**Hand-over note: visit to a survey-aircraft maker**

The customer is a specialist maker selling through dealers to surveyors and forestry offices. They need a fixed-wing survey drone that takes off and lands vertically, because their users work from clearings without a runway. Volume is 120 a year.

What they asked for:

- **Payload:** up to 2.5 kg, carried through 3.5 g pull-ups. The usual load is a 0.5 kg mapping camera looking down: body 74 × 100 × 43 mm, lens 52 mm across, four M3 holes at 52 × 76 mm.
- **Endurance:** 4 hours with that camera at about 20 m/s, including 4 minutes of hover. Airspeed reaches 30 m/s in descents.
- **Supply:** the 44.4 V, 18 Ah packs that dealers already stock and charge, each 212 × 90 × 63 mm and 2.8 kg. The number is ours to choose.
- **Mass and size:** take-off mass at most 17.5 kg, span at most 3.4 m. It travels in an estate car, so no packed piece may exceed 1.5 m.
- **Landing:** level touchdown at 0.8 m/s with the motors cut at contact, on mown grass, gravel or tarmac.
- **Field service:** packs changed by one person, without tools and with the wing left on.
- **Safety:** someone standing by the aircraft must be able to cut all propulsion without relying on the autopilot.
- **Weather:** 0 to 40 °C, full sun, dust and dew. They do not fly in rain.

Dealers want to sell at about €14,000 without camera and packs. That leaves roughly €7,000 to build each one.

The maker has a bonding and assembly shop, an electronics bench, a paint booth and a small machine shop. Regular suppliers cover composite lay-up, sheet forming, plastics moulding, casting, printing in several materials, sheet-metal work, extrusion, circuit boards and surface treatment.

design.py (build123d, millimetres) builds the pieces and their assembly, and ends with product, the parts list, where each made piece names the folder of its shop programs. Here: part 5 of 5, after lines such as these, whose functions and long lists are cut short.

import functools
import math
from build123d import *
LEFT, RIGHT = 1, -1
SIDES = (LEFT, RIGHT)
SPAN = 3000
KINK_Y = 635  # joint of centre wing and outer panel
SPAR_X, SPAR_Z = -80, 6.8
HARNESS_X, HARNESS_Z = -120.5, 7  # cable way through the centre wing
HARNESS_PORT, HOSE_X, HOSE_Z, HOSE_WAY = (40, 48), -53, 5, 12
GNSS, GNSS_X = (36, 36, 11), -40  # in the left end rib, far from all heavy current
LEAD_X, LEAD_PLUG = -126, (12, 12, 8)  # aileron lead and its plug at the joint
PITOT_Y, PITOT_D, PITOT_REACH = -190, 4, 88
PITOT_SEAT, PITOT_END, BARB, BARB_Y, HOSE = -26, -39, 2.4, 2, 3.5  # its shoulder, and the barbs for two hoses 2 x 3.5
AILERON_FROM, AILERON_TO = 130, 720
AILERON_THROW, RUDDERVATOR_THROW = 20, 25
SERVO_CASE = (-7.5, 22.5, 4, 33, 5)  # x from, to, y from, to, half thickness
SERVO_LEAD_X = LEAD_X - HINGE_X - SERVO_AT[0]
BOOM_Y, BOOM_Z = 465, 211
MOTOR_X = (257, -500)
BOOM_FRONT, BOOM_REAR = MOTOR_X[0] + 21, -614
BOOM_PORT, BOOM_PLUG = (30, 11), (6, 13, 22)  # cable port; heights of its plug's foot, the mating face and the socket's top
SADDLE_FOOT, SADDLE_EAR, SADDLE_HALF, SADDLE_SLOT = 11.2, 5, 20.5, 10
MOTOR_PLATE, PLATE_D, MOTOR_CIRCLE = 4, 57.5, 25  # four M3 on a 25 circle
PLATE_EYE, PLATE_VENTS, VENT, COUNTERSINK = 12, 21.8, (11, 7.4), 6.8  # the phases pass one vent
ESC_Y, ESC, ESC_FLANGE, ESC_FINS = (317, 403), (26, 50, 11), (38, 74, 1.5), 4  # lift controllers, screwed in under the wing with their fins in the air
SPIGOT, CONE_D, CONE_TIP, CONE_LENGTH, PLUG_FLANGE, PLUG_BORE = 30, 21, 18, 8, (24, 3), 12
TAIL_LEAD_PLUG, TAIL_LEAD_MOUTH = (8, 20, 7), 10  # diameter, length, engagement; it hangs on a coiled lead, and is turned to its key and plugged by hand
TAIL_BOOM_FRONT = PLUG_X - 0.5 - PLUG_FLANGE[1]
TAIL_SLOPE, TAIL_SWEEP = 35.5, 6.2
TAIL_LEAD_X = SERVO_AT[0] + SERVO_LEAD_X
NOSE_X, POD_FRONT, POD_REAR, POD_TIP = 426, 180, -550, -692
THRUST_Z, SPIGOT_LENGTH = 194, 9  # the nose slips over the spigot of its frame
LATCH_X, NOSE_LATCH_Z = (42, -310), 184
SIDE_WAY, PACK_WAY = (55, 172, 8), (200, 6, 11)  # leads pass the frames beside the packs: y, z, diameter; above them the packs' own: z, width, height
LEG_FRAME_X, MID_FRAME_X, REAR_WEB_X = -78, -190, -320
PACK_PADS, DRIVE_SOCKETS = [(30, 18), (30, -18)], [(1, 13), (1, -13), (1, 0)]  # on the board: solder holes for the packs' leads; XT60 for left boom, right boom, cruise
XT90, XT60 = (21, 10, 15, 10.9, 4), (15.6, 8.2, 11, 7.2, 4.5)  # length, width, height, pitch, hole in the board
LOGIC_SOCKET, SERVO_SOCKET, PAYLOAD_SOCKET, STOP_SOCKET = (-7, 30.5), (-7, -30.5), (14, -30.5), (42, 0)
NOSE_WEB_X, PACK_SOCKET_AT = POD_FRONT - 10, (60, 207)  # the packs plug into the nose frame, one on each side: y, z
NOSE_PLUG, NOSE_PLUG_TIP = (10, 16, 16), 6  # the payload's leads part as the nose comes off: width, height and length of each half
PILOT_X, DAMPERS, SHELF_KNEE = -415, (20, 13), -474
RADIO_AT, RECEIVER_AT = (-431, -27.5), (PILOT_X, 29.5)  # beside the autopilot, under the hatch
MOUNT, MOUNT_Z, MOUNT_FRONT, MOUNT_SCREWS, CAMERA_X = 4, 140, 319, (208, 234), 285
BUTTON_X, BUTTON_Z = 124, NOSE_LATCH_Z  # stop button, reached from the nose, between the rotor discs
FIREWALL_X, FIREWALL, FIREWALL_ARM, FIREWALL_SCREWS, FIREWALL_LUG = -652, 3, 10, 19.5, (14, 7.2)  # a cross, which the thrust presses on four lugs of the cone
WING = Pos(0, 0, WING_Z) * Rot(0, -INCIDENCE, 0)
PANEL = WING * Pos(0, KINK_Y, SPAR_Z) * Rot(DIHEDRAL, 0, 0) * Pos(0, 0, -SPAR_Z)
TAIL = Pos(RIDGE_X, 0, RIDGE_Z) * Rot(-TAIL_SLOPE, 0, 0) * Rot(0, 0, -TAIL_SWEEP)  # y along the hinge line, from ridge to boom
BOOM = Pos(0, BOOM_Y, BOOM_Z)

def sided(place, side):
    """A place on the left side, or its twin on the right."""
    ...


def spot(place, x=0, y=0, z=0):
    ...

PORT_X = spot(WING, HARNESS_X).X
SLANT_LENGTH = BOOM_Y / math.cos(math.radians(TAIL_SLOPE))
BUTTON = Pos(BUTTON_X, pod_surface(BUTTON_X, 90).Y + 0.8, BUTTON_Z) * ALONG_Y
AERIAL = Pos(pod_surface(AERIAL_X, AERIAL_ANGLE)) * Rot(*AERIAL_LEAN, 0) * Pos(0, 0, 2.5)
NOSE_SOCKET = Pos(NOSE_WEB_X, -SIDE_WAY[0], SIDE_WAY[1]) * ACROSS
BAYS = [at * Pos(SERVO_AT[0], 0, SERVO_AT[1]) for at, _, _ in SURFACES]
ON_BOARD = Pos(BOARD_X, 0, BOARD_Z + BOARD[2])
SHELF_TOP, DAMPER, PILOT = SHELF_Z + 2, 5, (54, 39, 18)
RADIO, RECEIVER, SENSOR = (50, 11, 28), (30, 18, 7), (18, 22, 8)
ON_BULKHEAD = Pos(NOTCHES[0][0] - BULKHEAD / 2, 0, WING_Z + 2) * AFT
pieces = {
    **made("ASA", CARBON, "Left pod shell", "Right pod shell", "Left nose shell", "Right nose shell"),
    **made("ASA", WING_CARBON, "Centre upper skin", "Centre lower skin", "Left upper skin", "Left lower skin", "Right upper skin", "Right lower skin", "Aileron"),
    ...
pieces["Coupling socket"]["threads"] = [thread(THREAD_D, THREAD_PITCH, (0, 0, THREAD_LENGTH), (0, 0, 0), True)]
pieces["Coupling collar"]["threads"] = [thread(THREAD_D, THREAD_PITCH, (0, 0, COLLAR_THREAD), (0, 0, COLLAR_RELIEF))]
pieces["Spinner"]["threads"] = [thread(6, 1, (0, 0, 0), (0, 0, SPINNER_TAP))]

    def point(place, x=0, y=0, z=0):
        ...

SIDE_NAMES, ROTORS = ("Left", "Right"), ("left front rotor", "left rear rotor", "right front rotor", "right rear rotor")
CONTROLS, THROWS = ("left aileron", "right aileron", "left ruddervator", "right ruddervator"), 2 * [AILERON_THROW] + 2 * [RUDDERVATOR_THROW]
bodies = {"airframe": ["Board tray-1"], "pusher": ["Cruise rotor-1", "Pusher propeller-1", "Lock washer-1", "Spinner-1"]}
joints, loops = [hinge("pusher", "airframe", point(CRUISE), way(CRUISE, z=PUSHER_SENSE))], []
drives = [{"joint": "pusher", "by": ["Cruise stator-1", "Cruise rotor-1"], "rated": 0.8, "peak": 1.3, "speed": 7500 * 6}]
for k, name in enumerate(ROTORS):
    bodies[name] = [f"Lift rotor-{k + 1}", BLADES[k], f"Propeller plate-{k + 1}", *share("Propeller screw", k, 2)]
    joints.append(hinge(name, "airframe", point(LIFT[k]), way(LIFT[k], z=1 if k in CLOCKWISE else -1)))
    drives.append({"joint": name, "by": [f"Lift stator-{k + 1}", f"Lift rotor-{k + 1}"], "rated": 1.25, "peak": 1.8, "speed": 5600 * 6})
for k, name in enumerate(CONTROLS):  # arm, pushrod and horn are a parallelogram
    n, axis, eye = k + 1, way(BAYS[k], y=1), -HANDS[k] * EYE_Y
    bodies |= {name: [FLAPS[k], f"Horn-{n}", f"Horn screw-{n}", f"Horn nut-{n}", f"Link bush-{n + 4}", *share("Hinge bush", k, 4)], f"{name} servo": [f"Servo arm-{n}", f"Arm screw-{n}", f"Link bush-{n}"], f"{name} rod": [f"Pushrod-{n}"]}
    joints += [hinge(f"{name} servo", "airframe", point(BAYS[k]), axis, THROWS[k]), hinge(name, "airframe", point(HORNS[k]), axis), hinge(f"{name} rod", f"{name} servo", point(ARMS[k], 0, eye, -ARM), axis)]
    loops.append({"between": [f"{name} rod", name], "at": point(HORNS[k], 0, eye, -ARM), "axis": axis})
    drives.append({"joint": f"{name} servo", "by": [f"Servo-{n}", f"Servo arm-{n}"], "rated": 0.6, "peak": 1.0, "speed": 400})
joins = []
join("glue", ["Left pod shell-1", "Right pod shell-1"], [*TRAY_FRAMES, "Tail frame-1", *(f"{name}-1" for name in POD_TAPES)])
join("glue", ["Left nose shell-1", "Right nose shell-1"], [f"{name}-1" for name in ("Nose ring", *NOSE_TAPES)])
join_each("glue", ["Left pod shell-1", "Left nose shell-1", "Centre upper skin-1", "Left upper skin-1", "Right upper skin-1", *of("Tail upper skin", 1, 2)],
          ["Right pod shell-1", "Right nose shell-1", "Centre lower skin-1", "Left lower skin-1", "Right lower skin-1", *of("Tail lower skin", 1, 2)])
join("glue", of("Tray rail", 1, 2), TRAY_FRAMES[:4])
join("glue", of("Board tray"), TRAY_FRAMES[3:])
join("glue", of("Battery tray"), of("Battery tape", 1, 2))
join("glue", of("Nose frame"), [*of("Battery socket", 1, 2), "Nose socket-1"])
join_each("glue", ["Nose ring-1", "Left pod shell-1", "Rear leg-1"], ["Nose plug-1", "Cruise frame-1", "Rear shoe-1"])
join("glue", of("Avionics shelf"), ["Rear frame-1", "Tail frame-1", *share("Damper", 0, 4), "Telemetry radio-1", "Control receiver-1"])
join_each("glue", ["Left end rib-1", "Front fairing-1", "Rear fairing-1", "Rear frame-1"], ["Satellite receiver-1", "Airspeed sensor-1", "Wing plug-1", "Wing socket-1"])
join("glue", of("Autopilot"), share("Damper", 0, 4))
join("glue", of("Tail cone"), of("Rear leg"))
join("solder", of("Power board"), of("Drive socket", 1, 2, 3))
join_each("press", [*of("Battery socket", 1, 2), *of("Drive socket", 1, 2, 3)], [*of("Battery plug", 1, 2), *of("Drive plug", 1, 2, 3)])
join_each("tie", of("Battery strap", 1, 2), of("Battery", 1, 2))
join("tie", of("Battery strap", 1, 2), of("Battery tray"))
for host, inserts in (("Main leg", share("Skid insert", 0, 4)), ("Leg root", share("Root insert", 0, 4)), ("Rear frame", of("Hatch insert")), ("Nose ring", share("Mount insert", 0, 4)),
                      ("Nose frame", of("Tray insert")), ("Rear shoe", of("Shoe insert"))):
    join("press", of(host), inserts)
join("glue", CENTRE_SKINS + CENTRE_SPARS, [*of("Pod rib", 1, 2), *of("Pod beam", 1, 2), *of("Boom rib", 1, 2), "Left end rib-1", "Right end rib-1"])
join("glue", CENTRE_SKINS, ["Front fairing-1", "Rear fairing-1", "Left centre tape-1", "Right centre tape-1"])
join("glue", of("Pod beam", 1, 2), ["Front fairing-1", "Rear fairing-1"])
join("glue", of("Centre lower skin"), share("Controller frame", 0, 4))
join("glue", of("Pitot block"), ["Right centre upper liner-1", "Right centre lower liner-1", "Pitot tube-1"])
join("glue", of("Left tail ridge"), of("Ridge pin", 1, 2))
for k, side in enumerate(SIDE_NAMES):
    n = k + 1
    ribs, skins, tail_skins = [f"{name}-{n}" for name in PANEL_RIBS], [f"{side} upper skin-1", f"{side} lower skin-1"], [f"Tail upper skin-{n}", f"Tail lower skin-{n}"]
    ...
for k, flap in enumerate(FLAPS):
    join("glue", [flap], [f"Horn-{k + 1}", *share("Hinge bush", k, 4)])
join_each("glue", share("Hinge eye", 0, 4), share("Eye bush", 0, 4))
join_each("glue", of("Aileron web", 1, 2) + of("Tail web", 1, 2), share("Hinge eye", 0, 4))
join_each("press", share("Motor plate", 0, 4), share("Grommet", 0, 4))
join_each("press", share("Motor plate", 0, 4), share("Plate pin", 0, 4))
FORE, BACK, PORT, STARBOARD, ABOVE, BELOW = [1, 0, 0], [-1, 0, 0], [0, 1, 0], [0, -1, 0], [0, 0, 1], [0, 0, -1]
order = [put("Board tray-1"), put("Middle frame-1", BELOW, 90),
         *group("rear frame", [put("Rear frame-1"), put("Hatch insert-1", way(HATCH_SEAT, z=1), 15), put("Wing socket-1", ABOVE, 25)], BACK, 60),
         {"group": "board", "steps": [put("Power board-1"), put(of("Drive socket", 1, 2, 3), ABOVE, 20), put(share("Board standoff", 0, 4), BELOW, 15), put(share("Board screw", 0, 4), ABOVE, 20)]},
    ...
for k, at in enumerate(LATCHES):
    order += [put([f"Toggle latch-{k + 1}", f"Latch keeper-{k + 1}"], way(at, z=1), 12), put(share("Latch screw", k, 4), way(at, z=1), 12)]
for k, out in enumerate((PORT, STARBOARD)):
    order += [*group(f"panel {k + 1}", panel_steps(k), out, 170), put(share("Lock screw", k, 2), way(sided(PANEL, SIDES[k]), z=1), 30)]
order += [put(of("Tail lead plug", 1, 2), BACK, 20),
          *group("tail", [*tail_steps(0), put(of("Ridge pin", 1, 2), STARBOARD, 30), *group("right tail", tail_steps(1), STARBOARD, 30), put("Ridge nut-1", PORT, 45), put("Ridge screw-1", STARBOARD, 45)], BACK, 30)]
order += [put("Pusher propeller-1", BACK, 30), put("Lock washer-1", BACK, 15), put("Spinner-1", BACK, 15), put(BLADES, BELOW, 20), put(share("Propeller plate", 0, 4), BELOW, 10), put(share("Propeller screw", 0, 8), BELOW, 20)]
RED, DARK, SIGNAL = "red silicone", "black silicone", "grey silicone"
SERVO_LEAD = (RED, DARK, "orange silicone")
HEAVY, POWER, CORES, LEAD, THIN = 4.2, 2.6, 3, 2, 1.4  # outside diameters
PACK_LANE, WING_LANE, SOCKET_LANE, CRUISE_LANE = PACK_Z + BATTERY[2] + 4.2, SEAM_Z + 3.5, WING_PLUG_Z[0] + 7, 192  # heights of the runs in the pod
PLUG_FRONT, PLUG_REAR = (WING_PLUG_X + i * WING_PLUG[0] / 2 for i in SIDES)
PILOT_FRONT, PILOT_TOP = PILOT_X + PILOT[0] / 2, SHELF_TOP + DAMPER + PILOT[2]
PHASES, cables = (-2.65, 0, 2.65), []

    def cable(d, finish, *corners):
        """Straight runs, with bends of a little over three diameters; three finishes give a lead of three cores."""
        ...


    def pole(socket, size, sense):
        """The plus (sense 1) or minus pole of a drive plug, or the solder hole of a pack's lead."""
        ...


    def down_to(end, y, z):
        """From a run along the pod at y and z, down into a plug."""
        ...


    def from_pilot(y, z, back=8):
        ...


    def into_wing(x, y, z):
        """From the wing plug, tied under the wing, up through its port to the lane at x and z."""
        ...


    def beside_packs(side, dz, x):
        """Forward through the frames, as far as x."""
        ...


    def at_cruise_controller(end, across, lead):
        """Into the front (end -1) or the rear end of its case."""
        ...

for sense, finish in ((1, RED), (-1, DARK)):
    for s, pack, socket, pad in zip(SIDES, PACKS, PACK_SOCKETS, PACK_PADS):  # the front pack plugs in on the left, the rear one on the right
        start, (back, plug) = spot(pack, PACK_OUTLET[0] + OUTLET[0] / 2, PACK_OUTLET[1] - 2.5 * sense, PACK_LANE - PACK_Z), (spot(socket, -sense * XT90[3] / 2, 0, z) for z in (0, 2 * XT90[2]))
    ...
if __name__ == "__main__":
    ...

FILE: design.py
    for y in PHASES:
        cable(POWER, DARK, *at_cruise_controller(1, 5 + 1.5 * y, 8)[::-1], (POD_REAR - 7, 16 + y, 188 + y), (-600, y, THRUST_Z - 14), (-625, y, THRUST_Z - 16), (FIREWALL_X, y, THRUST_Z - 16))
    LOW, HIGH = 3, 9.5  # heights in the wing: at a controller's ends, and over it

    for s, socket, bay, tail_bay in zip(SIDES, DRIVE_SOCKETS, BAYS[:2], BAYS[2:]):
        wing, boom, panel, tail = (lambda x, y, z, at=at: spot(sided(at, s), x, s * y, z) for at in (WING, BOOM, PANEL, TAIL))
        lane = lambda x, y, z: wing(HARNESS_X + x, y, z)
        inner, outer = ([y + j * ESC[1] / 2 for j in (-1, 1)] for y in ESC_Y)

        def to_boom_socket(x, z):
            top = lane(x, BOOM_Y, z)
            return [top, boom(top.X, 0, BOOM_PLUG[2])]

        def from_boom_plug(dx, y, z):
            return [boom(PORT_X + dx, y, BOOM_PLUG[0]), boom(PORT_X + dx, y, z)]

        for sense, finish in ((1, RED), (-1, DARK)):
            y = socket[1] + 2.3 * sense
            cable(HEAVY, finish, *down_to(pole(socket, XT60, sense), y, SOCKET_LANE)[::-1], (PLUG_FRONT, y, SOCKET_LANE))
        cable(CORES, SIGNAL, *from_pilot(s * 13.5, SOCKET_LANE), (PLUG_REAR, s * 13.5, SOCKET_LANE))
        for d, finish, x, front_y, rear_y in ((POWER, RED, 9.8, 17, 20), (POWER, DARK, 6.9, 14, 11), (THIN, SIGNAL, 4.2, 7, 8.7)):
            cable(d, finish, *into_wing(x, s * front_y, HARNESS_Z), lane(x, inner[0] - 90, HARNESS_Z), lane(x, inner[0] - 30, LOW), lane(x, inner[0], LOW))
            cable(d, finish, *into_wing(-x, s * rear_y, HARNESS_Z), lane(-x, inner[0] - 90, HARNESS_Z), lane(-x, inner[0] - 30, HIGH), lane(-x, inner[1] + 5, HIGH), lane(-x, outer[0] - 8, LOW), lane(-x, outer[0], LOW))
        for x in PHASES:
            cable(POWER, DARK, lane(7 + x, inner[1], LOW), lane(7 + x, inner[1] + 8, LOW), lane(7 + x, outer[0] - 5, HIGH), *to_boom_socket(7 + x, HIGH))
            cable(POWER, DARK, lane(x - 7, outer[1], LOW + 0.5), *to_boom_socket(x - 7, LOW + 0.5))
            for fore, motor in zip(SIDES, MOTOR_X):
                down = motor - fore * (PLATE_VENTS + 0.3)
                cable(POWER, DARK, *from_boom_plug(fore * 7 + x, x, -5), boom(down - 60 * fore, x, -5), boom(down - 30 * fore, x, 1), boom(down, x, 1), boom(down, x, -SADDLE_FOOT - MOTOR_PLATE - 7))
        cable(LEAD, SERVO_LEAD, *into_wing(1.3, s * 4.8, HIGH), *to_boom_socket(1.3, HIGH))
        cable(LEAD, SERVO_LEAD, *into_wing(-1.3, s * 2.4, HIGH), lane(-1.3, BOOM_Y + 40, HIGH), wing(LEAD_X, KINK_Y - 50, SPAR_Z), wing(LEAD_X, KINK_Y - LEAD_PLUG[1], SPAR_Z))
        servo_end = spot(bay, SERVO_LEAD_X, -s * SERVO_CASE[3], 1)
        cable(LEAD, SERVO_LEAD, wing(LEAD_X, KINK_Y + LEAD_PLUG[1], SPAR_Z), wing(LEAD_X, KINK_Y + 30, SPAR_Z), panel(LEAD_X, AILERON_FROM, 3), servo_end)
        cable(LEAD, SERVO_LEAD, *from_boom_plug(-13, 0, -1), boom(PORT_X - 50, 0, -1), boom(PORT_X - 100, 0, 4), boom(BOOM_REAR + 60, 0, 4), boom(BOOM_REAR + 30, 0, 0), boom(BOOM_REAR + 10, 0, 0))
        x = TAIL_LEAD_X - 1
        knee = tail(x, (SLANT_LENGTH + x * math.sin(math.radians(TAIL_SWEEP))) / math.cos(math.radians(TAIL_SWEEP)), 0)
        x = TAIL_BOOM_FRONT - SPIGOT - 10  # the coil lets the plug out by 70 mm
        coil = [boom(x - 20 - 4.4 * k, 6.2 * math.sin(k * math.pi / 3), 6.2 * math.cos(k * math.pi / 3)) for k in range(43)]
        cable(LEAD, SERVO_LEAD, boom(BOOM_REAR - TAIL_LEAD_MOUTH + TAIL_LEAD_PLUG[2] - TAIL_LEAD_PLUG[1], 0, 0), boom(x, 0, 0), *coil, boom(coil[-1].X - 20, 0, 0), knee, spot(tail_bay, SERVO_LEAD_X - 1, s * SERVO_CASE[3], 1.5))
    for socket, y in ((LOGIC_SOCKET, 9), (SERVO_SOCKET, -9)):
        start = spot(ON_BOARD, *socket)
        cable(CORES, SIGNAL, start, (start.X, start.Y, 179), (PLUG_FRONT, start.Y, 179), (PILOT_FRONT + 20, y, 179), (PILOT_FRONT, y, 179))
    start = spot(ON_BOARD, *STOP_SOCKET)
    cable(LEAD, SIGNAL, start, (start.X, start.Y, SIDE_WAY[1]), *beside_packs(LEFT, 0, LATCH_X[0] + 20), (BUTTON_X - 25, SIDE_WAY[0], BUTTON_Z), (BUTTON_X, SIDE_WAY[0], BUTTON_Z), spot(BUTTON, z=-18))
    start = spot(ON_BOARD, *PAYLOAD_SOCKET)
    cable(LEAD, RED, start, (start.X, start.Y, SIDE_WAY[1] - 1.5), *beside_packs(RIGHT, -1.5, NOSE_WEB_X))
    cable(LEAD, SIGNAL, (PILOT_FRONT, -17, 185), (PILOT_FRONT + 15, -17, 185), (REAR_WEB_X, -37, 185), *beside_packs(RIGHT, 1.5, NOSE_WEB_X))
    for finish, dz in ((RED, -1.5), (SIGNAL, 1.5)):
        start = spot(NOSE_SOCKET, 0, dz, 2 * NOSE_PLUG[2])
        cable(LEAD, finish, start, start + (10, 0, 0), (CAMERA_X - 40, -60, start.Z), (CAMERA_X - 20, -60, start.Z), (CAMERA_X - 20, -50, start.Z))
    # total and static pressure go by two hoses from the pitot to the sensor; the CAN lead runs from the autopilot by the wing plug to the sensor, and on to the satellite receiver
    for j in SIDES:
        x, y = HOSE_X + j * BARB_Y, -j * BARB_Y
        cable(HOSE, "clear silicone", spot(WING, PITOT_END, PITOT_Y + j * BARB_Y), spot(WING, x, PITOT_Y + j * BARB_Y), spot(WING, x, PITOT_Y + 50, HOSE_Z), spot(WING, x, y, HOSE_Z),
              spot(ON_BULKHEAD, 0, y, 35), spot(ON_BULKHEAD, 0, y, SENSOR[2] + 6))
    cable(LEAD, SIGNAL, *from_pilot(0, SOCKET_LANE), (PLUG_REAR, 0, SOCKET_LANE))
    start = spot(ON_BULKHEAD, -SENSOR[0] / 2, 0, SENSOR[2] / 2)
    cable(LEAD, SIGNAL, (PLUG_FRONT, 0, WING_LANE), (start.X, 0, WING_LANE), start)
    cable(LEAD, SIGNAL, spot(ON_BULKHEAD, 0, 6.5, SENSOR[2]), spot(ON_BULKHEAD, 0, 6.5, 35), spot(WING, HOSE_X + 3, 6.5, HOSE_Z), spot(WING, HOSE_X + 3, KINK_Y - GNSS[1] - 1, HOSE_Z))
    cable(THIN, SIGNAL, (PILOT_X - PILOT[0] / 2, 12, 180), (PILOT_X - PILOT[0] / 2 - 5, 12, 180), *at_cruise_controller(-1, -6, 8))
    cable(THIN, SIGNAL, (*RECEIVER_AT, SHELF_TOP + RECEIVER[2]), (*RECEIVER_AT, 183), (RECEIVER_AT[0], PILOT[1] / 2, 183))
    x, y = RADIO_AT
    cable(LEAD, SIGNAL, (PILOT_X, y, SHELF_TOP + RADIO[2]), (PILOT_X, y, 203), (PILOT_X, -12, 203), (PILOT_X, -12, PILOT_TOP))
    x += RADIO[0] / 2  # aerial coax, with a loop to lift the hatch by
    cable(LEAD, DARK, (x, y, 190), (x + 9, y, 190), (x + 9, y - 14, 190), (x - 48, y - 14, 190), spot(AERIAL, z=-38), spot(AERIAL, z=-13))

    hover, throw = lambda turns: {name: 360 * turns for name in ROTORS}, lambda ailerons, left, right: dict(zip((f"{name} servo" for name in CONTROLS), (ailerons, -ailerons, left, right)))
    PAYLOAD_AT = point(Pos(CAMERA_X, 0, MOUNT_Z + MOUNT))
    product = {
        "name": "Fixed-wing VTOL survey drone", "yearly": 120, "pieces": pieces, "bodies": bodies, "joins": joins, "joints": joints, "loops": loops, "drives": drives, "cables": cables, "order": order,
        "balances": True,
        "tools": [{"on": "Payload mount-1", "at": PAYLOAD_AT, "payload_kg": 2.5}],
        "show": [{"move": throw(AILERON_THROW, RUDDERVATOR_THROW, RUDDERVATOR_THROW), "seconds": 0.6},  # check of the controls
                 {"move": throw(-AILERON_THROW, -RUDDERVATOR_THROW, -RUDDERVATOR_THROW), "seconds": 0.8},
                 {"move": hover(4) | throw(0, 0, 0), "seconds": 1.6, "steady": True},  # hover
                 {"move": hover(7) | {"pusher": 360 * 3} | throw(0, -10, -10), "seconds": 1.2, "steady": True},  # transition
                 {"move": {"pusher": 360 * 6} | throw(15, 15, -15), "seconds": 1, "steady": True},  # a turn on the survey line
                 {"move": {"pusher": 360 * 9} | throw(0, 0, 0), "seconds": 1, "steady": True}],
        "spec": {"size": [None, SPAN, None], "volts": 44.4, "grams": 12300, "loads": [{"on": "Payload mount-1", "newtons": 86, "way": BELOW, "at": PAYLOAD_AT}]},
    }
